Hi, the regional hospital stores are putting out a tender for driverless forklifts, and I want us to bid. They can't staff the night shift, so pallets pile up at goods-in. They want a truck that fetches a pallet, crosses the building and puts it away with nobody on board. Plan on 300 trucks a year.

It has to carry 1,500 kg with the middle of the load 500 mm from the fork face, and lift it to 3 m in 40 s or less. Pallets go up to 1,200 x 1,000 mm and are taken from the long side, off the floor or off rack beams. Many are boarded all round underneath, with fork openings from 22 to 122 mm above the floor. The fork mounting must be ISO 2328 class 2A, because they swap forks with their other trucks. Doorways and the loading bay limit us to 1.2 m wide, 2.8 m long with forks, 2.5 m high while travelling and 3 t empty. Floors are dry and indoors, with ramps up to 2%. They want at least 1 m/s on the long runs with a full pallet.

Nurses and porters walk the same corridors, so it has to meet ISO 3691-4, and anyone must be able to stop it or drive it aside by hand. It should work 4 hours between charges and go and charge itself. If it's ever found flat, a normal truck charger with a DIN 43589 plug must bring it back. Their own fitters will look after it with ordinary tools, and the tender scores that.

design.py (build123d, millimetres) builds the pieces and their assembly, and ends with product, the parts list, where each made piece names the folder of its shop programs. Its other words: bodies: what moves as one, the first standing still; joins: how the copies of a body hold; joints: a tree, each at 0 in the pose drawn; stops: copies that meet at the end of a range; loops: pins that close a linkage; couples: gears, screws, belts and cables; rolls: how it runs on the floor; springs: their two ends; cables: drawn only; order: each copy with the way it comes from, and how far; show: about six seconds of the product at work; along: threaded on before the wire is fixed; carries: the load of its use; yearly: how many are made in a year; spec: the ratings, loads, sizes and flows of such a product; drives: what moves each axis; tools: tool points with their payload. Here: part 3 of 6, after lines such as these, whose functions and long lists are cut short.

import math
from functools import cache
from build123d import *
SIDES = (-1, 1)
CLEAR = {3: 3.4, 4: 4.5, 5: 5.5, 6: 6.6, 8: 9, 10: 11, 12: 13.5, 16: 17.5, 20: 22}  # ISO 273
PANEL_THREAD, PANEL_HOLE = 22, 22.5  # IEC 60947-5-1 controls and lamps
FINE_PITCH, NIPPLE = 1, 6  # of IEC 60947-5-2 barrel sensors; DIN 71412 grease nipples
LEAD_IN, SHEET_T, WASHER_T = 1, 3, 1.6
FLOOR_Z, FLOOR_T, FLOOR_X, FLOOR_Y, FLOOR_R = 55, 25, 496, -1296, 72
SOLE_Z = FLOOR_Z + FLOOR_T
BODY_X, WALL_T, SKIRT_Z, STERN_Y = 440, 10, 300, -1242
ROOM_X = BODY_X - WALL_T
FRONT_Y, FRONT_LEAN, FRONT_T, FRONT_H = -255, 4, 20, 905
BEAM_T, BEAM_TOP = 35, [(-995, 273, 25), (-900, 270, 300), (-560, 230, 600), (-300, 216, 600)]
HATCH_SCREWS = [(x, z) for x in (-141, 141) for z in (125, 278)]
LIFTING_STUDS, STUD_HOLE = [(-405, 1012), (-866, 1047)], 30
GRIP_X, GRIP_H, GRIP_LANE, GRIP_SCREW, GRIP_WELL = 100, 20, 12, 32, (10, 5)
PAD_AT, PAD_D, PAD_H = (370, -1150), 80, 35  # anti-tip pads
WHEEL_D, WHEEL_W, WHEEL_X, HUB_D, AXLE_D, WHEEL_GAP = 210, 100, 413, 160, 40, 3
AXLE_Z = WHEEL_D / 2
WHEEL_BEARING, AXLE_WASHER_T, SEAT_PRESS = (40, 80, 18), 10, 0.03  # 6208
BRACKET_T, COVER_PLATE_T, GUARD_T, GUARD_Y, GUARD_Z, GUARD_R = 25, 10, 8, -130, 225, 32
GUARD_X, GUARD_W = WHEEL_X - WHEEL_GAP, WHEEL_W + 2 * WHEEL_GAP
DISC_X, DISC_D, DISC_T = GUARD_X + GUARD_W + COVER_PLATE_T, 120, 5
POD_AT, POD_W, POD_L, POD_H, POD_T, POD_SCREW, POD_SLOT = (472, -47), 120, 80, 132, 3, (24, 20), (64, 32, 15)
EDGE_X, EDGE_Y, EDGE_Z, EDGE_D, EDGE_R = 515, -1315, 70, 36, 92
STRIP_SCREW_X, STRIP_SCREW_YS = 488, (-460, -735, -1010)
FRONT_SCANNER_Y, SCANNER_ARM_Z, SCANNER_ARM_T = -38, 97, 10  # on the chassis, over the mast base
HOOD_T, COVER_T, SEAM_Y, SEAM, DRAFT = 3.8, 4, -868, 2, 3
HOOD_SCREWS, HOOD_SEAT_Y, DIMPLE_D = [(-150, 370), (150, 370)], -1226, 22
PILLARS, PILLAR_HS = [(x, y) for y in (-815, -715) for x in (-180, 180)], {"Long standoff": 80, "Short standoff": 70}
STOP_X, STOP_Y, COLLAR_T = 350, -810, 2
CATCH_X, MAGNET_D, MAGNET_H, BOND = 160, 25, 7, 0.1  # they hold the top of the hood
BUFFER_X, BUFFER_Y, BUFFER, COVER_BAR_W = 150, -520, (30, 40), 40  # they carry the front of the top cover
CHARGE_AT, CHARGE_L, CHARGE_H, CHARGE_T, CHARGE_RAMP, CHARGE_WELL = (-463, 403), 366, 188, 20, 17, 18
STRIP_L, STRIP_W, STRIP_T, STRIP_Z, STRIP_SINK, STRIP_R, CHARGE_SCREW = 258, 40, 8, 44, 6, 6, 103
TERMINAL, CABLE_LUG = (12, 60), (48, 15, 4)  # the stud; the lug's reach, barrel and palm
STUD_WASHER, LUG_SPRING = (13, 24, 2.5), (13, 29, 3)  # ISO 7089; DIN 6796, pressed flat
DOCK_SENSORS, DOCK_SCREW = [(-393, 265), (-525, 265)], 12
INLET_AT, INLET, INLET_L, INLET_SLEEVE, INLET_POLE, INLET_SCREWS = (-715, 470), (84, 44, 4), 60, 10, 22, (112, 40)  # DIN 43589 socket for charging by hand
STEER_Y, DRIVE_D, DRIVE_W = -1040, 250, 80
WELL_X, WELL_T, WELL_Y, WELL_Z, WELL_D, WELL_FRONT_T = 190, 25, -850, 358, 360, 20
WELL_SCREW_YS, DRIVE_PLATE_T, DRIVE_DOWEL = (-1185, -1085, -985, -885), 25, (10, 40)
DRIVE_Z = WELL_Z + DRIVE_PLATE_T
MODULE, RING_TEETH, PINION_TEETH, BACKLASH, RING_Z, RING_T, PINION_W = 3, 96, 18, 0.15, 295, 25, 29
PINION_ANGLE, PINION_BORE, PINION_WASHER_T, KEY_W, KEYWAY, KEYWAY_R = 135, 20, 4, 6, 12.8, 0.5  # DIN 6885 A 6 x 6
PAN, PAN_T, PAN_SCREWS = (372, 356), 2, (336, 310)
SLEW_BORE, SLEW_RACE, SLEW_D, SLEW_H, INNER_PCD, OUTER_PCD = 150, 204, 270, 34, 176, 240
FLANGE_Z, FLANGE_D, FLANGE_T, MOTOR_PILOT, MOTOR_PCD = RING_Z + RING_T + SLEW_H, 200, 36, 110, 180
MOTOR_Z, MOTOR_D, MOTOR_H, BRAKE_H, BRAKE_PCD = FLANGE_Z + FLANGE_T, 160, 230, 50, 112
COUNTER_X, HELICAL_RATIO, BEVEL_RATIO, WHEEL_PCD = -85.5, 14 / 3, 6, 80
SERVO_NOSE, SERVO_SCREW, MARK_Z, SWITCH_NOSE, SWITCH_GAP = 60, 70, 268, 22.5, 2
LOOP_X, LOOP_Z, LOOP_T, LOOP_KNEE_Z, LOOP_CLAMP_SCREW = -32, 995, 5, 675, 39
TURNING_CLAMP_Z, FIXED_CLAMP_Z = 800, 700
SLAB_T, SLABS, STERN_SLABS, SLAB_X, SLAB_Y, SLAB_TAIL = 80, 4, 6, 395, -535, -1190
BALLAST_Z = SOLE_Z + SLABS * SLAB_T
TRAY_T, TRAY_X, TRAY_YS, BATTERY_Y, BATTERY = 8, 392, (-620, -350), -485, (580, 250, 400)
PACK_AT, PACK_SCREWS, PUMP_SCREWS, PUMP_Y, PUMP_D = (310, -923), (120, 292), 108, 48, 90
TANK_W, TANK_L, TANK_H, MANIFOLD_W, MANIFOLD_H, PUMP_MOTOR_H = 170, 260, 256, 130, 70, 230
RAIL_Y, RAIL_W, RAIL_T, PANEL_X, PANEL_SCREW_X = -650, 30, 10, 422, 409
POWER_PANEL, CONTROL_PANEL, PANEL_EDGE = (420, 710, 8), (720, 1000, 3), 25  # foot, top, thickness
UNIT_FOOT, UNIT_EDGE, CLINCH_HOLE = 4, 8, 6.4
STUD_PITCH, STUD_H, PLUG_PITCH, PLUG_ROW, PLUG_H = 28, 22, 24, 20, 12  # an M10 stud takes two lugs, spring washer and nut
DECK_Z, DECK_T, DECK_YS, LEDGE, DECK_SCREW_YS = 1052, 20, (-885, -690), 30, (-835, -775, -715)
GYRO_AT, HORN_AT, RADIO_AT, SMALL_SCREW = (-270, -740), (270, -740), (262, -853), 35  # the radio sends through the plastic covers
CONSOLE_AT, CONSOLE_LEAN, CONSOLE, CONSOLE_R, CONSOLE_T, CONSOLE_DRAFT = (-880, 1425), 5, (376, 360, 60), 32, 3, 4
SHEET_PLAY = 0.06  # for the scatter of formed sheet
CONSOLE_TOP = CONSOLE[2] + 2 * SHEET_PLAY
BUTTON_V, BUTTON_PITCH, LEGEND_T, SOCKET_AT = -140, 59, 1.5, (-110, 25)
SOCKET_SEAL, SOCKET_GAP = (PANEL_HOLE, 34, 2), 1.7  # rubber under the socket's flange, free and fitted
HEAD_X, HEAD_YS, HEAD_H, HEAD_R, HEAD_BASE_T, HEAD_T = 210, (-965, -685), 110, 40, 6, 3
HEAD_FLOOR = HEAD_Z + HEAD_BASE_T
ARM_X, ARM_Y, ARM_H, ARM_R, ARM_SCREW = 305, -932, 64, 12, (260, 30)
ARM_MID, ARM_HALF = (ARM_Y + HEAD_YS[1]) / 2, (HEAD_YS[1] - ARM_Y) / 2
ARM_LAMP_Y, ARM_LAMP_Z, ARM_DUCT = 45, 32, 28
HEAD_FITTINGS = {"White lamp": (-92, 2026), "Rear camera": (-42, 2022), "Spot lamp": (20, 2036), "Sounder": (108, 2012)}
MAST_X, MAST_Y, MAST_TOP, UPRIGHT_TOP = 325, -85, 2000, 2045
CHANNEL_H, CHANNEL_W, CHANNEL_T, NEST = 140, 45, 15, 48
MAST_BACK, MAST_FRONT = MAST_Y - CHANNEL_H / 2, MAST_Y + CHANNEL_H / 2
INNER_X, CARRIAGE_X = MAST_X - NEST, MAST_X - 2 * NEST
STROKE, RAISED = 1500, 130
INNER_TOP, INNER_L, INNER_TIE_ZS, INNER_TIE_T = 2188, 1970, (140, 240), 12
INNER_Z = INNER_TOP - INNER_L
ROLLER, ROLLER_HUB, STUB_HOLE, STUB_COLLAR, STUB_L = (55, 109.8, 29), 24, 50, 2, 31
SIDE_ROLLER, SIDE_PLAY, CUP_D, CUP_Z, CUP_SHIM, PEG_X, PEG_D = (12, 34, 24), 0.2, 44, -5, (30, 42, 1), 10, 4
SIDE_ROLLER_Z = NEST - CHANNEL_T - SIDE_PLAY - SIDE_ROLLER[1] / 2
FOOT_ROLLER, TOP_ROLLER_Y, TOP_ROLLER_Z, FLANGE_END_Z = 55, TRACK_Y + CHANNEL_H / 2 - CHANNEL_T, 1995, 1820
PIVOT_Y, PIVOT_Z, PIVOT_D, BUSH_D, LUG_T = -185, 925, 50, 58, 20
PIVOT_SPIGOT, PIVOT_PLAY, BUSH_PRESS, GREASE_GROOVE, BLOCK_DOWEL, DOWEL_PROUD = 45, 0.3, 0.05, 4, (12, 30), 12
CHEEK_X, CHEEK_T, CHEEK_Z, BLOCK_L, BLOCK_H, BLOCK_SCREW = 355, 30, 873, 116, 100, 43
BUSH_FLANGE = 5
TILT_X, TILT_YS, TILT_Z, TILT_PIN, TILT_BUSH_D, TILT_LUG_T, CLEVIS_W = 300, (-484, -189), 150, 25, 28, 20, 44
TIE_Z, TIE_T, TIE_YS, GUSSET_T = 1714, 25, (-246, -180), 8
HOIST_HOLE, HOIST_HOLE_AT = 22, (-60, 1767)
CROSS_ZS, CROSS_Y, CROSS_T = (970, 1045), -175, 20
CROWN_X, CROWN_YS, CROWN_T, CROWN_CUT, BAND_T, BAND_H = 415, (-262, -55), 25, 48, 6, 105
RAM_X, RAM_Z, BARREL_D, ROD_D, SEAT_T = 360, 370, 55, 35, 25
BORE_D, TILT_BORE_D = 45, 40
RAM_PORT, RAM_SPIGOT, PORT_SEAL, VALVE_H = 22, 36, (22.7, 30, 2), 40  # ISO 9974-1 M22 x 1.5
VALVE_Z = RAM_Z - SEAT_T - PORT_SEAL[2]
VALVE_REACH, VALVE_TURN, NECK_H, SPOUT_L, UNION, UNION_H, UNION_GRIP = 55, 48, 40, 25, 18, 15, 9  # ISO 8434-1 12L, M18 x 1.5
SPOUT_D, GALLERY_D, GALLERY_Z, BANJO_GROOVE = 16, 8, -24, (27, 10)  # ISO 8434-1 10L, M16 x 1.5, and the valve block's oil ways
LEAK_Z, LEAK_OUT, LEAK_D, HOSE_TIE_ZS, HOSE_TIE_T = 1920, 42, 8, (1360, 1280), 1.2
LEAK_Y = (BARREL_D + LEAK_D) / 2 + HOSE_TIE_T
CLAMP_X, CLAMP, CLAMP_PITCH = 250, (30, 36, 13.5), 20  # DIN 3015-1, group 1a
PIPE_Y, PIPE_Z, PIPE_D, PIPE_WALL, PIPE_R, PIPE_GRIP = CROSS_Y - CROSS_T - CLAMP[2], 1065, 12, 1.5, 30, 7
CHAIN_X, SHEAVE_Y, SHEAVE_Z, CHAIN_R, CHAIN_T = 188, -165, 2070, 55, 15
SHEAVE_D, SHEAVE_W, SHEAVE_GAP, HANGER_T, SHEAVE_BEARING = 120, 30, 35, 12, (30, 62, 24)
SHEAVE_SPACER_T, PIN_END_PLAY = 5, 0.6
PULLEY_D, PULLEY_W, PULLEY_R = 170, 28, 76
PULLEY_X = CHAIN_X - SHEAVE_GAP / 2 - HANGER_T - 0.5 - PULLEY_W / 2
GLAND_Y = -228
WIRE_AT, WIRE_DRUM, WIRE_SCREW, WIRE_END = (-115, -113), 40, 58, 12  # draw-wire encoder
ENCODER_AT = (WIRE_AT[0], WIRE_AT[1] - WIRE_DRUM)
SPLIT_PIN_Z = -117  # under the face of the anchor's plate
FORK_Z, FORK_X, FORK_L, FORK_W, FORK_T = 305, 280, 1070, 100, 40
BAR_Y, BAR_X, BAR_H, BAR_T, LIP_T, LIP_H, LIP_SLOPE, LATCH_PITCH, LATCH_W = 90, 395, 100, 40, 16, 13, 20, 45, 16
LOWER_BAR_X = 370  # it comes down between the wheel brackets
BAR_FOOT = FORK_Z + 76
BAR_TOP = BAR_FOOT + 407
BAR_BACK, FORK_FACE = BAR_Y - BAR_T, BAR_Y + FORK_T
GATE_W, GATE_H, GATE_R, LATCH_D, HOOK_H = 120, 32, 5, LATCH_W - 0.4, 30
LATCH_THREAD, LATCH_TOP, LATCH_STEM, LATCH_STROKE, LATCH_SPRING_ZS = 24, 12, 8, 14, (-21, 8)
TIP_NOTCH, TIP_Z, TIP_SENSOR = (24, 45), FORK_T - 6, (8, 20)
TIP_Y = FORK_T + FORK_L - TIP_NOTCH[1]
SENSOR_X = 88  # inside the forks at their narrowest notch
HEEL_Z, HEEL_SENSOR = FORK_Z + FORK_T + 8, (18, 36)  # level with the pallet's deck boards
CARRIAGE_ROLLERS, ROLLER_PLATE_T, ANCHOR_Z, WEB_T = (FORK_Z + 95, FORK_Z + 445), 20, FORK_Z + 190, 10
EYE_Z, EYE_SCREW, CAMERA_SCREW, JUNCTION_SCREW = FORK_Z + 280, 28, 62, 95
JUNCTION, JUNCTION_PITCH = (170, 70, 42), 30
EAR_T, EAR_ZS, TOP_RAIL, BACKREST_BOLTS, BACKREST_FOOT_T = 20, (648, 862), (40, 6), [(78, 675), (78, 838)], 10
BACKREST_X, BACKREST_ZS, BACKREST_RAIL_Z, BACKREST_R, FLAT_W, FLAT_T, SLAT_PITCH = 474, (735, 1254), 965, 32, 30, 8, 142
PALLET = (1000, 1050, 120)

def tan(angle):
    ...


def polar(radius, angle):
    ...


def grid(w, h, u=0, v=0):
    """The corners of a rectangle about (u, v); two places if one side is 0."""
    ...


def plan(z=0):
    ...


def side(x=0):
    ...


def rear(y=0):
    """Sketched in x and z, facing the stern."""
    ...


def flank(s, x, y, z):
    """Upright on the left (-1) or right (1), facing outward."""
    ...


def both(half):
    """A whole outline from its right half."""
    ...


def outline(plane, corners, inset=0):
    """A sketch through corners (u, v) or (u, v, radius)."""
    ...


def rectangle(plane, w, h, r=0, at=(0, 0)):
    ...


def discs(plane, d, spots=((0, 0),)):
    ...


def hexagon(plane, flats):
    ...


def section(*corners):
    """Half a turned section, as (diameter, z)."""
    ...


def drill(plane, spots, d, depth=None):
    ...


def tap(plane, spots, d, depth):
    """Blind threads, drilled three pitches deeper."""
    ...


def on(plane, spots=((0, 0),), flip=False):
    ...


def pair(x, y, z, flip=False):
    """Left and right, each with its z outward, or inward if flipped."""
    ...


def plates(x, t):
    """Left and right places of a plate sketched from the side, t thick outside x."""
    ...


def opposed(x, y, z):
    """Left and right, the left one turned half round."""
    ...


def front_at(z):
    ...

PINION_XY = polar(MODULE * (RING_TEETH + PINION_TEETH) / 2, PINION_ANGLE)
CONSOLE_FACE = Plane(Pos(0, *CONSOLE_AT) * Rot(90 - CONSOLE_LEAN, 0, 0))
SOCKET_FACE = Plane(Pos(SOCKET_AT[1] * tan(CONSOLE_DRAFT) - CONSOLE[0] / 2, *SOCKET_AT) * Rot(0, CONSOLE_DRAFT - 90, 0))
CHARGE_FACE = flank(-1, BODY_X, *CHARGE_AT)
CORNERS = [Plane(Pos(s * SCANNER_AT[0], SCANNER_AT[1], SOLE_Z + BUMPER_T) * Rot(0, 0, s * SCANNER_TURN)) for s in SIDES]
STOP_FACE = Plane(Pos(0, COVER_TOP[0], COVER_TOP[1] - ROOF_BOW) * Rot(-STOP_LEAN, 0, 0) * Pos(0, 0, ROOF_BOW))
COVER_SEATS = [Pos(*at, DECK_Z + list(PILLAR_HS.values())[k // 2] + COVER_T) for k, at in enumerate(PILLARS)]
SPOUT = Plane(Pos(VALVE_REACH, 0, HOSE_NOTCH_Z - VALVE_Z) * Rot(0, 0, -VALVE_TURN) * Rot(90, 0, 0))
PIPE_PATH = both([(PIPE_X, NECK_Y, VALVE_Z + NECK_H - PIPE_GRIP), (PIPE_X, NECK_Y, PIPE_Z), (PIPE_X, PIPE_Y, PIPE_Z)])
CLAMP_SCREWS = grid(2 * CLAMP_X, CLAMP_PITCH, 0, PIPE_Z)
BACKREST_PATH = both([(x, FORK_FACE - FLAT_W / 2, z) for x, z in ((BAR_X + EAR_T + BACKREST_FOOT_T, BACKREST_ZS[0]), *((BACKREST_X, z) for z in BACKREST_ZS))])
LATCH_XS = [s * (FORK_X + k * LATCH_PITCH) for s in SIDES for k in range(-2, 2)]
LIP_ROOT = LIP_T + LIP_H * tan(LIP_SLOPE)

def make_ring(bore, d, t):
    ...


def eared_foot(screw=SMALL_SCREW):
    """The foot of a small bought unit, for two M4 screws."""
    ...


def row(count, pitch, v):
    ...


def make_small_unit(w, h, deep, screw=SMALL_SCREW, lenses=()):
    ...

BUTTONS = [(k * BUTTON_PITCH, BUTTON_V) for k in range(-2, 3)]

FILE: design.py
def make_mast_base():
    with BuildPart() as base:
        extrude(outline(plan(FLOOR_Z), both([(MAST_X + 10, TILT_YS[1] - 28, 12), (MAST_X + 10, MAST_FRONT + 12, 12)])), FLOOR_T)
        tap(plan(SOLE_Z), grid(0, 2 * WIRE_SCREW, *ENCODER_AT), 4, 10)
    return base.part


def make_switch_bracket():
    """Welded behind the left outer upright; its origin is the seat of the height switch's nut."""
    reach = SWITCH_NOSE + SWITCH_GAP
    with BuildPart() as bracket:
        extrude(outline(plan(), [(14, 0), (-17, 0, 3), (-17, reach), (-42, reach), (-42, -WELL_T, 10), (14, -WELL_T)]), CROSS_T / 2, both=True)
        drill(rear(), [(0, 0)], 12)
    return bracket.part


def make_middle_tie():
    """It wraps the outer uprights, collars the cylinders and anchors the chains."""
    hole, ear = BARREL_D / 2 + 2, BARREL_D / 2 + 13
    collar = [(MAST_X, MAST_Y - hole), (RAM_X + hole, MAST_Y - hole, hole - 0.5), (RAM_X + hole, MAST_Y + hole, hole - 0.5), (MAST_X, MAST_Y + hole), (MAST_X, MAST_Y + ear), (RAM_X + ear, MAST_Y + ear, ear - 1), (RAM_X + ear, MAST_Y - 25, 30)]
    with BuildPart() as tie:
        extrude(outline(plan(TIE_Z), both([(INNER_X + 10, TIE_YS[1], 12), (INNER_X + 10, MAST_BACK), (MAST_X, MAST_BACK), *collar, (MAST_X + 22, MAST_BACK - 10, 30), (MAST_X + 22, TIE_YS[0], 15)])), TIE_T)
        drill(plan(TIE_Z), both([(CHAIN_X, SHEAVE_Y - CHAIN_R)]), CLEAR[16])
        drill(plan(TIE_Z), [(PULLEY_X, GLAND_Y)], 16)  # for the carriage cable
    return tie.part


def make_gusset_side():
    with BuildPart() as gusset:
        extrude(outline(side(), [(TIE_YS[0] + 8, TIE_Z + TIE_T), (MAST_BACK + 20, TIE_Z + TIE_T), (MAST_BACK + 20, MAST_TOP, 5), (TIE_YS[0] + 8, MAST_TOP, 5)]), GUSSET_T)
    return gusset.part


def make_gusset_back():
    """Its hole takes a shackle when the mast is hoisted."""
    with BuildPart() as gusset:
        extrude(outline(rear(), [(0, TIE_Z + TIE_T), (0, MAST_TOP - 5), (-18, MAST_TOP - 5, 5), (-85, TIE_Z + 70, 20), (-85, TIE_Z + TIE_T)]), GUSSET_T / 2, both=True)
        drill(rear(), [HOIST_HOLE_AT], HOIST_HOLE)
    return gusset.part


def make_trunnion_lug():
    with BuildPart() as lug:
        extrude(outline(side(), [(MAST_BACK + 35, PIVOT_Z - 170, 12), (MAST_BACK + 35, CROSS_ZS[1] + 5, 12), (PIVOT_Y - 25, CROSS_ZS[1] + 5, 12), (PIVOT_Y - 55, PIVOT_Z + 25, 40), (PIVOT_Y - 55, PIVOT_Z - 40, 40), (MAST_BACK, PIVOT_Z - 170, 12)]), LUG_T)
        drill(side(), [(PIVOT_Y, PIVOT_Z)], PIVOT_SPIGOT)
    return lug.part


def grease_groove(d):
    """Corners of a section: a groove under the middle of the trunnion block."""
    near, far = ((CHEEK_T + s * GREASE_GROOVE) / 2 for s in SIDES)
    return (d, near), (d - 2, near), (d - 2, far), (d, far)


def make_trunnion():
    """Its play allows for the bush closing in its block, and for the mast's flexing under load."""
    shoulder, d, spigot = CHEEK_X + CHEEK_T - MAST_X - LUG_T, PIVOT_D - PIVOT_PLAY, PIVOT_SPIGOT - 0.05
    long = shoulder + LUG_T - 4
    with BuildPart() as pin:
        revolve(section((0, 0), (d - 4, 0), (d, 2), *grease_groove(d), (d, shoulder), (spigot, shoulder), (spigot, long - 2), (spigot - 4, long), (0, long)))
    return pin.part


def make_trunnion_bush():
    flange, d = BUSH_FLANGE, BUSH_D + BUSH_PRESS
    with BuildPart() as bush:
        revolve(section((PIVOT_D + 2 * LEAD_IN, -flange), (72, -flange), (72, 0), (d, 0), *grease_groove(d), (d, CHEEK_T - 3), (d - 1, CHEEK_T - 1), (PIVOT_D, CHEEK_T - 1), (PIVOT_D, LEAD_IN - flange)))
        drill(rear(BUSH_D / 2), [(0, CHEEK_T / 2)], GREASE_GROOVE - 1, BUSH_D - PIVOT_D)
    return bush.part


def make_trunnion_block():
    low = CHEEK_Z - PIVOT_Z
    with BuildPart() as block:
        extrude(rectangle(plan(), BLOCK_L, BLOCK_H, at=(0, low + BLOCK_H / 2)), CHEEK_T)
        Hole(BUSH_D / 2)
        chamfer(block.edges().filter_by(GeomType.CIRCLE).sort_by(Axis.Z)[0], LEAD_IN)
        drill(rear(), grid(2 * BLOCK_SCREW, 0, 0, CHEEK_T / 2), CLEAR[16])
        drill(rear(low), [(0, CHEEK_T / 2)], BLOCK_DOWEL[0], DOWEL_PROUD + 3)
        drill(rear(low + BLOCK_H), [(0, CHEEK_T / 2)], NIPPLE, BLOCK_H / 2)
    return block.part


def make_cross_tie():
    ear = [(CLAMP_X + u, z, 5) for u, z in both([(18, CROSS_ZS[1]), (18, PIPE_Z + 20)])]
    with BuildPart() as tie:
        extrude(outline(rear(CROSS_Y), both([(MAST_X, z) for z in CROSS_ZS] + ear)), CROSS_T)
        tap(rear(CROSS_Y - CROSS_T), grid(2 * SMALL_SCREW, 0, 0, sum(CROSS_ZS) / 2), 4, 10)
        tap(rear(CROSS_Y - CROSS_T), CLAMP_SCREWS, 6, 12)
    return tie.part


def make_cylinder_seat():
    with BuildPart() as seat:
        extrude(outline(plan(), [(MAST_X - RAM_X, -35), (35, -35, 34), (35, 35, 34), (MAST_X - RAM_X, 35)]), -SEAT_T)
        Hole(RAM_SPIGOT / 2 + 0.5)
    return seat.part


def make_lift_barrel():
    """Its spigot stands in the seat and has the pressure port; the room over the piston drains through the port at the top."""
    long = MAST_TOP - RAM_Z
    with BuildPart() as barrel:
        revolve(section((RAM_PORT, -SEAT_T), (RAM_SPIGOT, -SEAT_T), (RAM_SPIGOT, 0), (BARREL_D, 0), (BARREL_D, long - 25), (BARREL_D + 5, long - 25), (BARREL_D + 5, long),
                        (ROD_D + 0.1, long), (ROD_D + 0.1, STROKE + 70), (BORE_D, STROKE + 70), (BORE_D, 30), (RAM_PORT, 30)))
        extrude(discs(rear(-LEAK_OUT), 14, [(0, LEAK_Z - RAM_Z)]), -18)
    return barrel.part


def make_lift_rod():
    foot, top = 30 + RAISED, INNER_TOP - RAM_Z
    with BuildPart() as rod:
        revolve(section((0, foot), (BORE_D - 0.1, foot), (BORE_D - 0.1, foot + 40), (ROD_D, foot + 40), (ROD_D, top), (12, top), (12, top - 28), (0, top - 28)))
    return rod.part

def make_burst_valve():
    """A banjo block under the cylinder; its ring groove feeds the bolt at any angle. Its neck lifts the pipe's union nut over the seat, where a spanner turns it; the left one's hose port stays capped."""
    port = [(VALVE_REACH, 0)]
    with BuildPart() as valve:
        extrude(outline(plan(), [(-18, -19, 15), (VALVE_REACH + 12, -11, 11), (VALVE_REACH + 12, 11, 11), (-18, 19, 15)]), -VALVE_H)
        extrude(discs(plan(), UNION, port), NECK_H)
        extrude(discs(plan(-VALVE_H), 20, port), -26)
        extrude(discs(SPOUT, SPOUT_D), SPOUT_L)
        drill(plan(), [(0, 0)], RAM_PORT + 0.2)
        drill(plan(NECK_H), port, PIPE_D, PIPE_GRIP)
        drill(plan(NECK_H), port, GALLERY_D, NECK_H - SPOUT.origin.Z + GALLERY_D)
        extrude(discs(SPOUT, GALLERY_D), SPOUT_L, mode=Mode.SUBTRACT)
        extrude(discs(side(), GALLERY_D, [(0, GALLERY_Z)]), VALVE_REACH, mode=Mode.SUBTRACT)
        extrude(discs(plan(GALLERY_Z), BANJO_GROOVE[0]), BANJO_GROOVE[1] / 2, both=True, mode=Mode.SUBTRACT)
    return valve.part


def make_port_cap():
    with BuildPart() as cap:
        extrude(hexagon(plan(-UNION_GRIP), 19), UNION_H)
        extrude(discs(plan(), SPOUT_D), -UNION_GRIP, mode=Mode.SUBTRACT)
    return cap.part


def make_hose_nut():
    """The lift hose's nipple is drawn in one with it"""
    cap = make_port_cap()
    with BuildPart() as nut:
        add(cap)
        Hole(GALLERY_D / 2)
    return nut.part


def make_union_nut():
    """Its cutting ring is drawn in one with it"""
    with BuildPart() as nut:
        extrude(hexagon(plan(), 22), UNION_H)
        Hole(PIPE_D / 2)
        Hole(UNION / 2, UNION_GRIP)
    return nut.part


def make_banjo_bolt():
    with BuildPart() as bolt:
        extrude(hexagon(plan(), 30), 12)
        revolve(section((0, 0), (RAM_PORT, 0), (RAM_PORT, -66), (12, -66), (12, -8), (0, -8)))
        drill(side(), [(0, -18)], 7)
    return bolt.part


def make_pipe_clamp():
    """One half; the pair closes on the pipe before its faces meet."""
    wide, long, half = CLAMP
    with BuildPart() as clamp:
        extrude(rectangle(plan(0.2), wide, long, 3), half - 0.2)
        drill(side(), [(0, 0)], PIPE_D)
        drill(plan(), grid(0, CLAMP_PITCH), CLEAR[6])
    return clamp.part


def make_hose_tie():
    with BuildPart() as tie:
        extrude(discs(plan(), BARREL_D + 2 * HOSE_TIE_T), 5)
        extrude(discs(plan(), LEAK_D + 2 * HOSE_TIE_T, [(0, -LEAK_Y)]), 5)
        Hole(BARREL_D / 2)
        drill(plan(), [(0, -LEAK_Y)], LEAK_D)
    return tie.part


def make_lift_pipe():
    with BuildPart() as pipe:
        with BuildLine():
            FilletPolyline(*PIPE_PATH, radius=PIPE_R)
        with BuildSketch(Plane(PIPE_PATH[0])):
            Circle(PIPE_D / 2)
            Circle(PIPE_D / 2 - PIPE_WALL, mode=Mode.SUBTRACT)
        sweep()
    return pipe.part


def clevis(y, way):
    """A fork about a pin at y, its root toward way."""
    extrude(outline(side(), [(y - way * 22, -22, 20), (y + way * 40, -22), (y + way * 40, 22), (y - way * 22, 22, 20)]), CLEVIS_W / 2, both=True)
    extrude(rectangle(side(), 60, 60, at=(y, 0)), TILT_LUG_T / 2 + 0.5, both=True, mode=Mode.SUBTRACT)
    drill(side(), [(y, 0)], TILT_PIN)


def make_tilt_barrel():
    with BuildPart() as barrel:
        clevis(0, 1)
        extrude(discs(rear(36), BARREL_D), -164)
        extrude(rectangle(plan(20), 40, 60, 3, (0, 90)), 38)
        extrude(discs(rear(50), TILT_BORE_D), -125, mode=Mode.SUBTRACT)
        extrude(discs(rear(50), 25.1), -150, mode=Mode.SUBTRACT)
    return barrel.part


def make_tilt_rod():
    span = TILT_YS[1] - TILT_YS[0]
    with BuildPart() as rod:
        clevis(span, -1)
        extrude(discs(rear(79), 25), 79 + 38 - span)
        extrude(discs(rear(79), TILT_BORE_D - 0.1), -40)
    return rod.part


CIRCLIPS = {25: (23.9, 31, 1.2), 30: (28.6, 35.6, 1.5), 55: (52, 62.8, 2)}  # DIN 471: groove, outside, thickness


def make_headed_pin(size, grip, play=0.04):
    groove, _, t = CIRCLIPS[size]
    d, far = size - play, grip + PIN_END_PLAY
    with BuildPart() as pin:
        revolve(section((0, 4), (size + 7, 4), (size + 8, 3.5), (size + 8, 0), (d, 0), (d, -far), (groove, -far), (groove, -far - t - 0.1), (d, -far - t - 0.1), (d, -grip - 5), (d - 2 * LEAD_IN, -grip - 5 - LEAD_IN), (0, -grip - 5 - LEAD_IN)))
    return pin.part


def make_tilt_pin():
    return make_headed_pin(TILT_PIN, CLEVIS_W, 0.06)


def make_sheave_pin():
    return make_headed_pin(SHEAVE_BEARING[0], SHEAVE_GAP + 2 * HANGER_T)


def make_pulley_pin():
    return make_headed_pin(SHEAVE_BEARING[0], SHEAVE_GAP + 2 * HANGER_T + PULLEY_W + 1)


def crown_plan(z, inset=0, front=CROWN_YS[1]):
    return outline(plan(z), both([(CROWN_X - CROWN_CUT, CROWN_YS[0], 15), (CROWN_X, CROWN_YS[0] + CROWN_CUT, 15), (CROWN_X, front)]), inset)


def make_crown_plate():
    with BuildPart() as plate:
        extrude(crown_plan(INNER_TOP, BAND_T, MAST_FRONT + 16), CROWN_T)
        chamfer(plate.edges().filter_by(Axis.Z).group_by(Axis.Y)[-1], 34)
        drill(plan(INNER_TOP), both([(RAM_X, MAST_Y)]), CLEAR[12])
    return plate.part


def make_crown_band():
    foot = INNER_TOP + CROWN_T - BAND_H
    with BuildPart() as band:
        extrude(crown_plan(foot), BAND_H)
        extrude(crown_plan(foot, BAND_T, 0), BAND_H, mode=Mode.SUBTRACT)
        extrude(outline(rear(), both([(225, foot), (195, foot + 30, 10)])), -CROWN_YS[0], mode=Mode.SUBTRACT)
    return band.part


def make_inner_tie():
    with BuildPart() as tie:
        extrude(outline(rear(MAST_BACK), both([(INNER_X - 20, INNER_Z + z) for z in INNER_TIE_ZS])), INNER_TIE_T)
    return tie.part


def make_sheave_hanger():
    with BuildPart() as hanger:
        extrude(outline(side(), both([(30, -30, 28), (30, INNER_TOP - SHEAVE_Z)])), HANGER_T / 2, both=True)
        drill(side(), [(0, 0)], SHEAVE_BEARING[0] + 0.3)
    return hanger.part


def make_sheave():
    seat, wide = SHEAVE_BEARING[1] - SEAT_PRESS, SHEAVE_BEARING[2]
    half, tread = SHEAVE_W / 2, 2 * CHAIN_R - CHAIN_T
    with BuildPart() as sheave:
        revolve(section((seat - 6, -half), (SHEAVE_D - 2, -half), (SHEAVE_D, 1 - half), (SHEAVE_D, 4 - half), (tread, 4 - half), (tread, half - 4), (SHEAVE_D, half - 4), (SHEAVE_D, half - 1), (SHEAVE_D - 2, half), (seat + 2 * LEAD_IN, half), (seat, half - LEAD_IN), (seat, -wide / 2), (seat - 6, -wide / 2)))
    return sheave.part


def make_sheave_spacer():
    return make_ring(SHEAVE_BEARING[0] + 0.4, 41, SHEAVE_SPACER_T)


def make_cable_pulley():
    half, bore, tread = PULLEY_W / 2, SHEAVE_BEARING[0] + 0.06, 2 * PULLEY_R - 10
    with BuildPart() as pulley:
        revolve(section((bore, 0), (tread, 0), (tread, 6), (PULLEY_D, 6), (PULLEY_D, half - 4), (PULLEY_D - 4, half - 2), (60, half - 2), (56, half), (bore + 2 * LEAD_IN, half), (bore, half - LEAD_IN)))
        mirror(about=Plane.XY)
    return pulley.part


def stub_section():
    seat, spigot, far = ROLLER[0], STUB_HOLE - 0.1, STUB_COLLAR + ROLLER_HUB
    groove, _, t = CIRCLIPS[seat]
    return section((0, -CHANNEL_T), (spigot - 12, -CHANNEL_T), (spigot, 6 - CHANNEL_T), (spigot, 0), (seat + 8, 0), (seat + 8, STUB_COLLAR), (seat, STUB_COLLAR), (seat, far), (groove, far), (groove, far + t + 0.15),
                   (seat, far + t + 0.15), (seat, STUB_L - 0.5), (seat - 1, STUB_L), (CUP_D + 1, STUB_L), (CUP_D, STUB_L - 0.5), (CUP_D, CUP_Z), (0, CUP_Z))


def make_roller_stub():
    """Its cup takes a side roller. Its plug weld is dressed flush with the web, and leaves no hole in the track of the carriage's side rollers."""
    with BuildPart() as stub:
        revolve(stub_section())
        drill(plan(CUP_Z), [(PEG_X, 0)], PEG_D, 5)  # clocks the side roller, and the stub in the welding fixture
    return stub.part


def make_side_roller_holder():
    """Shims under it set the side play; the web that its roller runs on keeps it in."""
    (pin, d, wide), foot = SIDE_ROLLER, CUP_Z + CUP_SHIM[2]
    with BuildPart() as holder:
        extrude(discs(plan(foot), CUP_D - 0.1), SIDE_ROLLER_Z + pin - foot)
        chamfer(holder.edges().filter_by(GeomType.CIRCLE), LEAD_IN)
        extrude(rectangle(plan(SIDE_ROLLER_Z - d / 2 - 0.5), wide + 0.2, CUP_D), d, mode=Mode.SUBTRACT)
        extrude(discs(side(), pin, [(0, SIDE_ROLLER_Z)]), wide / 2 + 1, both=True)
        extrude(discs(plan(foot), PEG_D - 0.05, [(PEG_X, 0)]), -5)
    return holder.part


def make_side_roller():
    pin, d, wide = SIDE_ROLLER
    with BuildPart() as roller:
        revolve(section((pin, -wide / 2), (d, -wide / 2, 0.5), (d, wide / 2, 0.5), (pin, wide / 2)))
    return roller.part


def make_mast_roller():
    bore, d, wide = ROLLER
    with BuildPart() as roller:
        revolve(section((bore, 0), (d, 0, 1), (d, wide, 1), (84, wide), (84, ROLLER_HUB), (bore, ROLLER_HUB)))
    return roller.part


def make_chain_anchor():
    with BuildPart() as anchor:
        extrude(discs(plan(30), 16), -155)
        extrude(outline(side(), both([(12, 30), (12, 70, 10)])), 12, both=True)
        extrude(discs(side(), 8, [(0, 58)]), 14, both=True)
        drill(rear(), [(0, SPLIT_PIN_Z)], 4)
    return anchor.part


def make_split_pin():
    """Its legs are bent back round the anchor's shank."""
    with BuildPart() as pin:
        with BuildSketch(rear()):
            Circle(10.2)
            Circle(8.2, mode=Mode.SUBTRACT)
            Polygon((0, 0), polar(40, 200), polar(40, 340), align=None, mode=Mode.INTERSECT)
        extrude(amount=1.6, both=True)
        extrude(discs(plan(9.5), 3.7), -18.5)
        extrude(discs(rear(), 7.4, [(0, 11.5)]), 1.6, both=True)
        drill(rear(), [(0, 11.5)], 3.6)
    return pin.part


def make_wire_encoder():
    with BuildPart() as encoder:
        eared_foot(WIRE_SCREW)
        extrude(rectangle(plan(), 2 * WIRE_DRUM + 18, 70, 8), 90)
        extrude(discs(plan(90), 16, [(WIRE_DRUM, 0)]), 14)
        extrude(discs(rear(35), 58, [(0, 45)]), -36)
    return encoder.part


# ---- Carriage, forks and backrest


def bar_section(way):
    """A carriage bar from the side, its ISO 2328 lip up (1) or down (-1)."""
    return outline(side(), [(-y, -way * z) for y, z in ((0, 0), (LIP_T, 0), (LIP_ROOT, LIP_H), (BAR_T, LIP_H), (BAR_T, BAR_H), (0, BAR_H))])


def make_upper_bar():
    with BuildPart() as bar:
        extrude(bar_section(1), BAR_X, both=True)
        with Locations(*[(x, 0) for x in LATCH_XS]):
            Box(LATCH_W, 2 * BAR_T, 2 * LIP_H, mode=Mode.SUBTRACT)
    return bar.part


def make_lower_bar():
    """The forks come off through the gate in its middle."""
    with BuildPart() as bar:
        extrude(bar_section(-1), LOWER_BAR_X, both=True)
        extrude(rectangle(rear(), GATE_W, 2 * GATE_H, GATE_R), BAR_T, mode=Mode.SUBTRACT)
    return bar.part


def make_roller_plate():
    low, high = CARRIAGE_ROLLERS
    with BuildPart() as plate:
        extrude(outline(side(), [(BAR_BACK, low - 15), (MAST_Y + 40, low - 47, 20), (MAST_Y - 52, low - 47, 30), (MAST_Y - 52, high - 110, 40), (MAST_Y - 45, high - 60, 40), (MAST_Y - 45, high + 54, 35), (BAR_BACK, BAR_TOP - 25)]), ROLLER_PLATE_T)
        drill(side(), [(MAST_Y, z) for z in CARRIAGE_ROLLERS], STUB_HOLE)
    return plate.part


def make_anchor_bar():
    with BuildPart() as bar:
        extrude(rectangle(plan(ANCHOR_Z), 2 * (CARRIAGE_X - ROLLER_PLATE_T), 50, at=(0, SHEAVE_Y + CHAIN_R)), TIE_T)
        drill(plan(ANCHOR_Z), both([(CHAIN_X, SHEAVE_Y + CHAIN_R)]), CLEAR[16])
        tap(plan(ANCHOR_Z), [WIRE_AT], 4, 10)
    return bar.part


WEB_SCREWS = grid(2 * CAMERA_SCREW, 0, 0, EYE_Z) + grid(2 * SENSOR_X, 2 * EYE_SCREW, 0, EYE_Z)


def make_carriage_web():
    with BuildPart() as web:
        extrude(outline(rear(BAR_BACK), both([(CARRIAGE_X - ROLLER_PLATE_T - 12, z, 10) for z in (BAR_FOOT + 60, BAR_TOP - 50)])), WEB_T)
        extrude([rectangle(rear(BAR_BACK), 40, 130, 15, at) for at in both([(SENSOR_X, HEEL_Z + 45)])], WEB_T)
        drill(rear(), both([(SENSOR_X, HEEL_Z)]), HEEL_SENSOR[0])
        drill(rear(), WEB_SCREWS + grid(0, 2 * JUNCTION_SCREW, 0, EYE_Z), 4)
        drill(rear(), [(x, EYE_Z) for x in (-SENSOR_X, 0, SENSOR_X)], 14)
    return web.part


def make_junction_box():
    """An input node: three sensor sockets on each side, the camera's port underneath, and one socket for supply and Ethernet."""
    case, (_, h, deep) = make_small_unit(*JUNCTION, JUNCTION_SCREW), JUNCTION
    with BuildPart() as box:
        add(case)
        extrude(discs(rear(), 12, [(-k * JUNCTION_PITCH, deep / 2) for k in range(3)]), h / 2 + PLUG_H, both=True)
        extrude(discs(rear(), 23, [(JUNCTION_PITCH, deep / 2)]), h / 2 + PLUG_H)
    return box.part


def make_carriage_ear():
    with BuildPart() as ear:
        extrude(outline(side(), [(BAR_BACK - 10, EAR_ZS[0], 10), (BAR_Y + 15, EAR_ZS[0], 10), (BAR_Y + 15, EAR_ZS[1]), (BAR_BACK - 10, EAR_ZS[1])]), EAR_T)
        drill(side(), BACKREST_BOLTS, 12)
    return ear.part


def make_carriage_rail():
    with BuildPart() as rail:
        extrude(rectangle(plan(EAR_ZS[1]), 2 * (BAR_X + EAR_T), TOP_RAIL[0], at=(0, BAR_BACK - 5)), TOP_RAIL[1])
    return rail.part


def make_carriage_gusset():
    with BuildPart() as gusset:
        extrude(outline(rear(), [(0, 0), (-100, 0), (-100, -8), (-8, -70), (0, -70)]), GUSSET_T / 2, both=True)
    return gusset.part


def make_fork():
    """Its origin is under the heel, on the carriage's face."""
    top, foot, tip = BAR_TOP - FORK_Z, BAR_FOOT - FORK_Z, FORK_T + FORK_L
    throat = -LIP_T - 0.5
    claw = throat - 12 * tan(LIP_SLOPE)
    lead_way = Vector(0, -TIP_Y, FORK_T / 2 - TIP_Z)  # gun-drilled, to the heel's neutral axis
    with BuildPart() as fork:
        extrude(outline(side(), [(0, 0, 40), (tip - 550, 0), (tip, FORK_T - 10), (tip, FORK_T), (FORK_T, FORK_T, 15), (FORK_T, top + 10), (FORK_T - 15, top + HOOK_H), (0, top + HOOK_H)]), FORK_W / 2, both=True)
        fillet(fork.edges().filter_by(Axis.Z).group_by(Axis.Y)[-1], 35)
        extrude(outline(side(), [(0, top), (throat, top), (claw, top - 12), (-34, top - 12), (-34, top + HOOK_H, 10), (0, top + HOOK_H)]), FORK_W / 2 - 5, both=True)
        extrude(outline(side(), [(0, foot - 1), (throat, foot - 1), (claw, foot + 11), (-34, foot + 11), (-34, foot - 26, 10), (0, foot - 26)]), FORK_W / 2 - 5, both=True)
        drill(plan(top + HOOK_H), [(0, -LIP_T / 2)], LATCH_THREAD, HOOK_H)
        extrude(rectangle(plan(), TIP_NOTCH[0], 2 * TIP_NOTCH[1], 4, (0, tip)), FORK_T, mode=Mode.SUBTRACT)
        extrude(discs(rear(TIP_Y), TIP_SENSOR[0], [(0, TIP_Z)]), TIP_SENSOR[1] + 3, mode=Mode.SUBTRACT)
        extrude(discs(Plane((0, TIP_Y, TIP_Z), (1, 0, 0), lead_way), 5), lead_way.length, mode=Mode.SUBTRACT)
    return fork.part


def make_fork_latch():
    """The plunger's pin and knob."""
    long, shoulder = HOOK_H + LIP_H - 1, LATCH_SPRING_ZS[0]
    with BuildPart() as pin:
        revolve(section((0, -long), (LATCH_D - 2 * LEAD_IN, -long), (LATCH_D, LEAD_IN - long), (LATCH_D, shoulder), (LATCH_STEM, shoulder), (LATCH_STEM, LATCH_TOP),
                        (16, LATCH_TOP), (16, LATCH_TOP + 12), (28, LATCH_TOP + 16), (28, LATCH_TOP + 24, 4), (0, LATCH_TOP + 24)))
    return pin.part


def make_latch_body():
    foot, stop, seat = 1 - HOOK_H, LATCH_SPRING_ZS[0] + LATCH_STROKE, LATCH_SPRING_ZS[1]
    with BuildPart() as body:
        extrude(hexagon(plan(), 27), LATCH_TOP)
        extrude(discs(plan(), LATCH_THREAD), foot)
        revolve(section((0, foot), (LATCH_D + 0.1, foot), (LATCH_D + 0.1, stop), (13, stop), (13, seat), (0, seat)), mode=Mode.SUBTRACT)
        Hole(LATCH_STEM / 2 + 0.05)
    return body.part


def make_latch_spring():
    """Wire 1.1, eight coils, 40 free: 16 N on the seated pin, 36 N on the raised one."""
    return make_ring(9.8, 12, LATCH_SPRING_ZS[1] - LATCH_SPRING_ZS[0])


def make_backrest_hoop():
    with BuildPart() as hoop:
        with BuildLine():
            FilletPolyline(*BACKREST_PATH, radius=BACKREST_R)
        with BuildSketch(Plane(BACKREST_PATH[0], (0, 1, 0), (1, 0, 0))):
            Rectangle(FLAT_W, FLAT_T)
        sweep()
    return hoop.part


def make_flat(long):
    with BuildPart() as flat:
        extrude(rectangle(plan(), FLAT_T, FLAT_W), long)
    return flat.part


def make_backrest_rail():
    return make_flat(2 * BACKREST_X - FLAT_T)


def make_backrest_slat():
    return make_flat(BACKREST_ZS[1] - BACKREST_RAIL_Z - FLAT_T)


def make_backrest_strut():
    return make_flat(BACKREST_RAIL_Z - FLAT_T / 2 - EAR_ZS[1])


def make_backrest_foot():
    with BuildPart() as foot:
        extrude(outline(side(), [(BAR_BACK + 2, EAR_ZS[0], 8), (FORK_FACE, EAR_ZS[0], 8), (FORK_FACE, EAR_ZS[1]), (BAR_BACK + 2, EAR_ZS[1], 8)]), BACKREST_FOOT_T)
        drill(side(), BACKREST_BOLTS, CLEAR[12])
    return foot.part


def make_pallet():
    w, long, high = PALLET
    with BuildPart() as pallet:
        for x, _ in row(3, (w - 100) / 2, 0):
            extrude(rectangle(plan(20 - high), 100, long, at=(x, 0)), 16)
            extrude([rectangle(plan(), 100, 110, at=at[::-1]) for at in row(3, (long - 110) / 2, x)], 20 - high)
            extrude(rectangle(plan(), 100, long, at=(x, 0)), -16)
        extrude([rectangle(plan(), w, 110, at=at[::-1]) for at in row(7, (long - 110) / 6, 0)], 20)
    return pallet.part


# ---- Standard parts

CAP_HEADS = {3: (5.5, 2.5), 4: (7, 3), 5: (8.5, 4), 6: (10, 5), 8: (13, 6), 10: (16, 8), 12: (18, 10), 16: (24, 14)}  # across, key
BUTTON_HEADS = {4: (7.6, 2.5), 5: (9.5, 3), 6: (10.5, 4), 8: (14, 5)}
NUTS = {8: (13, 6.8), 12: (18, 10.8), 16: (24, 14.8), 20: (30, 18), PANEL_THREAD: (27, 5)}  # flats, height


@cache
def make_screw(name):
    standard, size = name.split(" M")
    d, long = map(int, size.split("x"))
    shank = ((0, -long), (d - 1, -long), (d, 0.5 - long))
    with BuildPart() as screw:
        if standard == "ISO4017":
            revolve(section(*shank, (d, 0), (0, 0)))
            extrude(hexagon(plan(), NUTS[d][0]), 0.625 * d)
        elif standard == "ISO4762":
            head, key = CAP_HEADS[d]
            revolve(section(*shank, (d, 0), (head, 0), (head, 0.9 * d), (head - 0.2 * d, d), (0, d)))
            extrude(hexagon(plan(d), key), -0.55 * d, mode=Mode.SUBTRACT)
        elif standard == "ISO10642":
            revolve(section(*shank, (d, -0.62 * d), (2.24 * d, 0), (0, 0)))
            extrude(hexagon(plan(), BUTTON_HEADS[d][1]), -0.4 * d, mode=Mode.SUBTRACT)
        else:
            head, key = BUTTON_HEADS[d]
            revolve(section(*shank, (d, 0), (head, 0), (head, 0.55 * d, 0.45 * d), (0, 0.55 * d)))
            extrude(hexagon(plan(0.55 * d), key), -0.35 * d, mode=Mode.SUBTRACT)
    return screw.part


@cache
def make_nut(d, thin=False):
    with BuildPart() as nut:
        extrude(hexagon(plan(), NUTS[d][0]), d / 2 if thin else NUTS[d][1])
        Hole(d / 2)
    return nut.part


@cache
def make_lock_nut(d):
    flats, high = NUTS[d]
    with BuildPart() as nut:
        extrude(hexagon(plan(), flats), high)
        revolve(section((0, high), (0.94 * flats, high), (0.8 * flats, high + 0.3 * d), (0, high + 0.3 * d)))
        Hole(d / 2)
    return nut.part


def make_clinch_nut():
    with BuildPart() as nut:
        revolve(section((5, -0.9), (CLINCH_HOLE, -0.9), (CLINCH_HOLE, 0), (8.7, 0), (8.7, 2), (5, 2)))
    return nut.part


def make_wire_end():
    with BuildPart() as end:
        extrude(hexagon(plan(), 8), WIRE_END)
        extrude(discs(plan(), 4), -7)
    return end.part


def make_rod(d, long):
    with BuildPart() as rod:
        extrude(discs(plan(), d), -long)
    return rod.part


def make_grease_nipple():
    with BuildPart() as nipple:
        revolve(section((2, -5.5), (NIPPLE, -5.5), (NIPPLE, 3), (4.5, 5), (6.5, 7), (6.5, 8.5), (4, 10), (2, 10)))
        extrude(hexagon(plan(), 7), 3)
    return nipple.part


def make_dowel(d, long):
    with BuildPart() as dowel:
        extrude(discs(plan(), d), long)
        chamfer(dowel.edges().filter_by(GeomType.CIRCLE), 0.08 * d)
    return dowel.part


def make_standoff(d, flats, long, stud):
    with BuildPart() as standoff:
        extrude(hexagon(plan(), flats), long)
        extrude(discs(plan(), d), -stud)
        drill(plan(long), [(0, 0)], d, 2.4 * d)
    return standoff.part


def make_gland(d, bore, flats, high):
    cap = round(1.115 * flats, 1)
    with BuildPart() as gland:
        revolve(section((0, -8), (d, -8), (d, 0), (0.8 * flats, 3.5), (0.8 * flats, 5.5), (cap, 5.5), (cap, high - 6), (0.8 * flats, high), (0, high)))
        extrude(hexagon(plan(), flats), 3.5)
        Hole(bore / 2)
    return gland.part


def make_grommet():
    with BuildPart() as grommet:
        revolve(section((5.2, 2), (15, 2, 1.5), (15, 0), (10, 0), (10, -POD_T), (12, -POD_T), (10.5, -POD_T - 2), (5.2, -POD_T - 2)))
    return grommet.part


def make_edging(t, *hole):
    """Rubber edging in a wall t thick, round a hole (d) or a slot (w, h, r)."""
    def rim(z, grow):
        return discs(plan(z), hole[0] + 2 * grow) if len(hole) == 1 else rectangle(plan(z), hole[0] + 2 * grow, hole[1] + 2 * grow, hole[2] + grow)

    with BuildPart() as edging:
        extrude(rim(0, 3), 2)
        extrude(rim(0, 0), -t)
        extrude(rim(-t, 1), -2)
        extrude(rim(2, -2), -t - 4, mode=Mode.SUBTRACT)
    return edging.part


def make_circlip(size):
    groove, d, t = CIRCLIPS[size]
    with BuildPart() as clip:
        revolve(section((groove, 0), (d, 0), (d, t), (groove, t)), revolution_arc=340)
    return clip.part


def make_bearing_ring(bore, d, wide, outer):
    """One ring of a sealed ball bearing; the inner one carries the row of balls."""
    race, half = bore + 0.36 * (d - bore) + 0.1 * outer, wide / 2
    with BuildPart() as part:
        revolve(section((d if outer else bore, half, 1), (d if outer else bore, -half, 1), (race, -half), (race, -4), (race + 8, 0), (race, 4), (race, half)))
    return part.part


# ---- Where the copies stand

HERE = [Location()]
STEER = Plane((0, STEER_Y, 0))
DRIVE_AXLE = Plane(Pos(0, STEER_Y, DRIVE_D / 2) * Rot(0, 90, 0))
PINION = Plane(STEER.location * Pos(*PINION_XY, RING_Z - 2) * Rot(0, 0, PINION_ANGLE + 180 + 180 / PINION_TEETH))
BRAKE_Z = MOTOR_Z + MOTOR_H
PAN_FACE = STEER.offset(WELL_Z - PILLAR_HS["Short standoff"] - PAN_T)
PACK = Plane((*PACK_AT, BALLAST_Z))
MANIFOLD = Plane(PACK.location * Pos(0, PUMP_Y, TANK_H))
TRAY = Plane((0, BATTERY_Y, BALLAST_Z + TRAY_T))
POWER_FACE, CONTROL_FACE = (rear(RAIL_Y - panel[2]) for panel in (POWER_PANEL, CONTROL_PANEL))
FRONT_Z = SOLE_Z + FRONT_T * math.sin(math.radians(FRONT_LEAN))
BACKREST_Y = FORK_FACE - FLAT_W / 2
HANGER_X = SHEAVE_GAP / 2 + HANGER_T
LEVEL_AT = (0, sum(CROSS_ZS) / 2)
JAM_Z = STUD_WASHER[2] + TERMINAL[0] / 2
LUG_Z = JAM_Z + NUTS[TERMINAL[0]][1]
BUTTON_GRIP = CONSOLE_T + SHEET_PLAY + LEGEND_T

wheels = pair(WHEEL_X + WHEEL_W / 2, 0, AXLE_Z)
wheel_bearings = [at * Pos(0, 0, s * (WHEEL_W - WHEEL_BEARING[2]) / 2) for s in SIDES for at in wheels]
pods = [Pos(s * POD_AT[0], POD_AT[1], GUARD_Z) for s in SIDES]
docks = [flank(-1, BODY_X, *at).location for at in DOCK_SENSORS]
rams = on(plan(RAM_Z), grid(2 * RAM_X, 0, 0, MAST_Y))
valves = [Pos(s * RAM_X, MAST_Y, VALVE_Z) * Rot(0, 0, 90 - s * (90 - VALVE_TURN)) for s in SIDES]
spouts = [at * SPOUT.offset(SPOUT_L).location for at in valves]
terminals = on(CHARGE_FACE, grid(0, 2 * STRIP_Z), True)
tilt_rams = [Pos(s * TILT_X, TILT_YS[0], TILT_Z) for s in SIDES]
tilt_pins = pair(TILT_X + CLEVIS_W / 2, TILT_YS[0], TILT_Z) + pair(TILT_X - CLEVIS_W / 2, TILT_YS[1], TILT_Z, True)
sheaves = pair(CHAIN_X, SHEAVE_Y, SHEAVE_Z)
top_stubs = pair(MAST_X - CHANNEL_T, TOP_ROLLER_Y, TOP_ROLLER_Z, True)
stubs = pair(INNER_X, MAST_Y, INNER_Z + FOOT_ROLLER) + top_stubs + [at for z in CARRIAGE_ROLLERS for at in pair(CARRIAGE_X, MAST_Y, z)]
uprights = [at * Rot(0, 0, 90) for at in opposed(MAST_X, MAST_Y, SOLE_Z)]
latches = [Pos(s * FORK_X, BAR_Y - LIP_T / 2, BAR_TOP + HOOK_H) for s in SIDES]
scanners = [CORNERS[0].location, Pos(0, FRONT_SCANNER_Y, SCANNER_ARM_Z + SCANNER_ARM_T) * Rot(0, 0, 180), CORNERS[1].location]
anchors = [Pos(s * CHAIN_X, SHEAVE_Y + way * CHAIN_R, z + TIE_T) for way, z in ((-1, TIE_Z), (1, ANCHOR_Z)) for s in SIDES]
buttons = on(CONSOLE_FACE.offset(CONSOLE_TOP + LEGEND_T), BUTTONS)


def lifted(places, z, flip=False):
    return [at * Pos(0, 0, z) * Rot(180 * flip, 0, 0) for at in places]


FITTINGS = {  # places, and the thickness of the panel under the nut
    "Stop button": (on(STOP_FACE.offset(COLLAR_T), grid(2 * STOP_X, 0)), COVER_T + COLLAR_T + SHEET_PLAY),
    "Selector": (buttons[:2], BUTTON_GRIP),
    "Pause button": (buttons[2:3], BUTTON_GRIP),
    "Start button": (buttons[3:4], BUTTON_GRIP),
    "Reset button": (buttons[4:], BUTTON_GRIP),
    "Pendant socket": ([CONSOLE_FACE.offset(SHEET_PLAY).location * SOCKET_FACE.offset(SOCKET_GAP).location], CONSOLE_T + SOCKET_GAP),
    **{name: (on(rear(HEAD_YS[0]), [at]), HEAD_T) for name, at in HEAD_FITTINGS.items()},
    "Line projector": (pair(ARM_X, ARM_MID - ARM_LAMP_Y, HEAD_FLOOR + ARM_LAMP_Z), HEAD_T),
    "Green lamp": (pair(ARM_X, ARM_MID + ARM_LAMP_Y, HEAD_FLOOR + ARM_LAMP_Z), HEAD_T),
    "Obstacle sensor": ([at * on(rear(POD_L / 2), [(0, POD_H / 2)], True)[0] for at in pods], POD_T),
}
NUT_OF = [f"{name}-{k + 1}" for name, (places, _) in FITTINGS.items() for k in range(len(places))]

AT = {
    "Front wall": [Pos(0, front_at(FRONT_Z), FRONT_Z) * Rot(FRONT_LEAN, 0, 0)],

    "Side beam": plates(BODY_X, BEAM_T),
    "Mast cheek": plates(CHEEK_X, CHEEK_T),
    "Wheel bracket": plates(GUARD_X - BRACKET_T, BRACKET_T),
    "Wheel guard": plates(GUARD_X, GUARD_W),
    "Wheel plate": plates(GUARD_X + GUARD_W, COVER_PLATE_T),
    "Well cheek": plates(WELL_X, WELL_T),
    "Hatch post": opposed(HATCH_SCREWS[-1][0], STERN_Y + 1.5 * WALL_T, 0),
    "Tilt lug": [Pos(s * TILT_X, y, SOLE_Z) for y in TILT_YS for s in SIDES],
    "Tilt bush": [at for y in TILT_YS for at in pair(TILT_X - TILT_LUG_T / 2, y, TILT_Z)],
    "Panel rail": opposed(ROOM_X - RAIL_W / 2, RAIL_Y + RAIL_T / 2, 0),
    "Deck ledge": [at for y in (DECK_SCREW_YS[1], BUFFER_Y) for at in opposed(ROOM_X - LEDGE / 2, y, DECK_Z - DECK_T - LEDGE / 2)],
    "Cover bar": [Pos(0, BUFFER_Y, DECK_Z - DECK_T / 2)],
    "Cover buffer": on(plan(DECK_Z), grid(2 * BUFFER_X, 0, 0, BUFFER_Y)),
    "Lifting stud": [at for y, z in LIFTING_STUDS for at in pair(BODY_X, y, z)],
    "Tip pad": on(plan(FLOOR_Z), both([PAD_AT]), True),
    "Wheel hub": wheels,
    "Load tyre": wheels,
    "Wheel bearing inner": wheel_bearings,
    "Wheel bearing outer": wheel_bearings,
    "Distance tube": lifted(wheels, WHEEL_BEARING[2] - WHEEL_W / 2),
    "Wheel spacer": lifted(wheels, -WHEEL_W / 2, True),
    "Wheel shim": lifted(wheels, WHEEL_W / 2),
    "Wheel axle": pair(DISC_X, 0, AXLE_Z),
    "Hub disc": pair(DISC_X, 0, AXLE_Z),
    "Axle washer": pair(GUARD_X - BRACKET_T, 0, AXLE_Z, True),
    "Pod tube": pods,
    "Pod lid": lifted(pods, POD_H),
    "Pod plug": lifted(pods, POD_H + POD_T),
    "Pod lug": [at * Pos(0, POD_T - POD_L / 2, 0) for at in pods],
    "Grommet": [at * on(rear(-POD_L / 2), [(0, POD_H / 2)])[0] for at in pods],
    "Bumper strip": opposed(EDGE_X, STRIP_SCREW_YS[1], SOLE_Z),
    "Side edge": opposed(EDGE_X, STRIP_SCREW_YS[1], EDGE_Z),
    "Scanner bracket": scanners,
    "Scanner": scanners,
    "Scanner display": scanners,
    "Charging block": on(CHARGE_FACE),
    "Charging strip": on(CHARGE_FACE.offset(CHARGE_T - STRIP_SINK), grid(0, 2 * STRIP_Z)),
    "Terminal stud": on(CHARGE_FACE.offset(CHARGE_T - STRIP_SINK + STRIP_T), grid(0, 2 * STRIP_Z)),
    "Stud washer": terminals,
    "Stud nut": lifted(terminals, STUD_WASHER[2]),
    "Terminal nut": lifted(terminals, JAM_Z),
    "Cable lug": lifted(terminals, LUG_Z),
    "Lug washer": lifted(terminals, LUG_Z + CABLE_LUG[2]),
    "Lug nut": lifted(terminals, LUG_Z + CABLE_LUG[2] + LUG_SPRING[2]),
    "Dock sensor": docks,
    "Charging socket": pair(BODY_X, *INLET_AT)[1:],
    "Washer": on(CHARGE_FACE.offset(CHARGE_T - STRIP_SINK), grid(2 * CHARGE_SCREW, 0)) + on(rear(HOOD_SEAT_Y - SHEET_PLAY), HOOD_SCREWS),
    "Cover washer": COVER_SEATS,
    "Stop collar": on(STOP_FACE, grid(2 * STOP_X, 0)),
    "Hood bracket": on(plan(), grid(2 * CATCH_X, 0)),
    "Hood magnet": on(rear(DECK_YS[0]), grid(2 * CATCH_X, 0, 0, DECK_Z - DECK_T / 2)),
    "Drive dowel": on(STEER.offset(WELL_Z - DRIVE_DOWEL[1] / 2), grid(2 * WELL_X + WELL_T, 0)),
    "Drive plate": on(STEER.offset(WELL_Z)),
    "Gear guard": on(PAN_FACE),
    "Ring gear": on(STEER.offset(RING_Z)),
    "Slewing inner": on(STEER.offset(RING_Z + RING_T)),
    "Slewing outer": on(STEER.offset(WELL_Z - SLEW_H)),
    "Motor flange": on(STEER.offset(FLANGE_Z)),
    "Gearbox case": on(STEER),
    "Gearbox input": on(STEER),
    "Gearbox countershaft": on(STEER, [(COUNTER_X, 0)]),
    "Gearbox output": on(DRIVE_AXLE),
    "Drive wheel": on(DRIVE_AXLE),
    "Traction stator": on(STEER.offset(MOTOR_Z)),
    "Traction rotor": on(STEER.offset(MOTOR_Z)),
    "Brake magnet": on(STEER.offset(BRAKE_Z)),
    "Brake disc": on(STEER.offset(BRAKE_Z)),
    "Traction encoder": on(STEER.offset(BRAKE_Z + BRAKE_H)),
    "Loop bracket": on(STEER),
    "Loop hanger": [Pos(LOOP_X, DECK_YS[0], 0)],
    "Loop grommet": on(rear(DECK_YS[0] - LOOP_T), [(LOOP_X, LOOP_Z)]),
    "Loop clamp": [Plane((0, STEER_Y + GRIP_LANE, TURNING_CLAMP_Z), (0, 0, -1), (0, -1, 0)).location, Plane((LOOP_X, DECK_YS[0], FIXED_CLAMP_Z), (0, 0, 1), (0, 1, 0)).location],
    "Steering motor": [STEER.location * Pos(*PINION_XY, DRIVE_Z) * Rot(0, 0, 45)],
    "Steering shaft": on(PINION),
    "Pinion": on(PINION),
    "Pinion washer": on(PINION, flip=True),
    "Mark switch": pair(WELL_X, STEER_Y, MARK_Z, True)[:1],
    "Ballast slab": [Pos(0, 0, SOLE_Z + k * SLAB_T) for k in range(SLABS - 1)],
    "Top slab": [Pos(0, 0, BALLAST_Z - SLAB_T)],
    "Stern slab": [Pos(0, 0, BALLAST_Z + k * SLAB_T) for k in range(STERN_SLABS)],
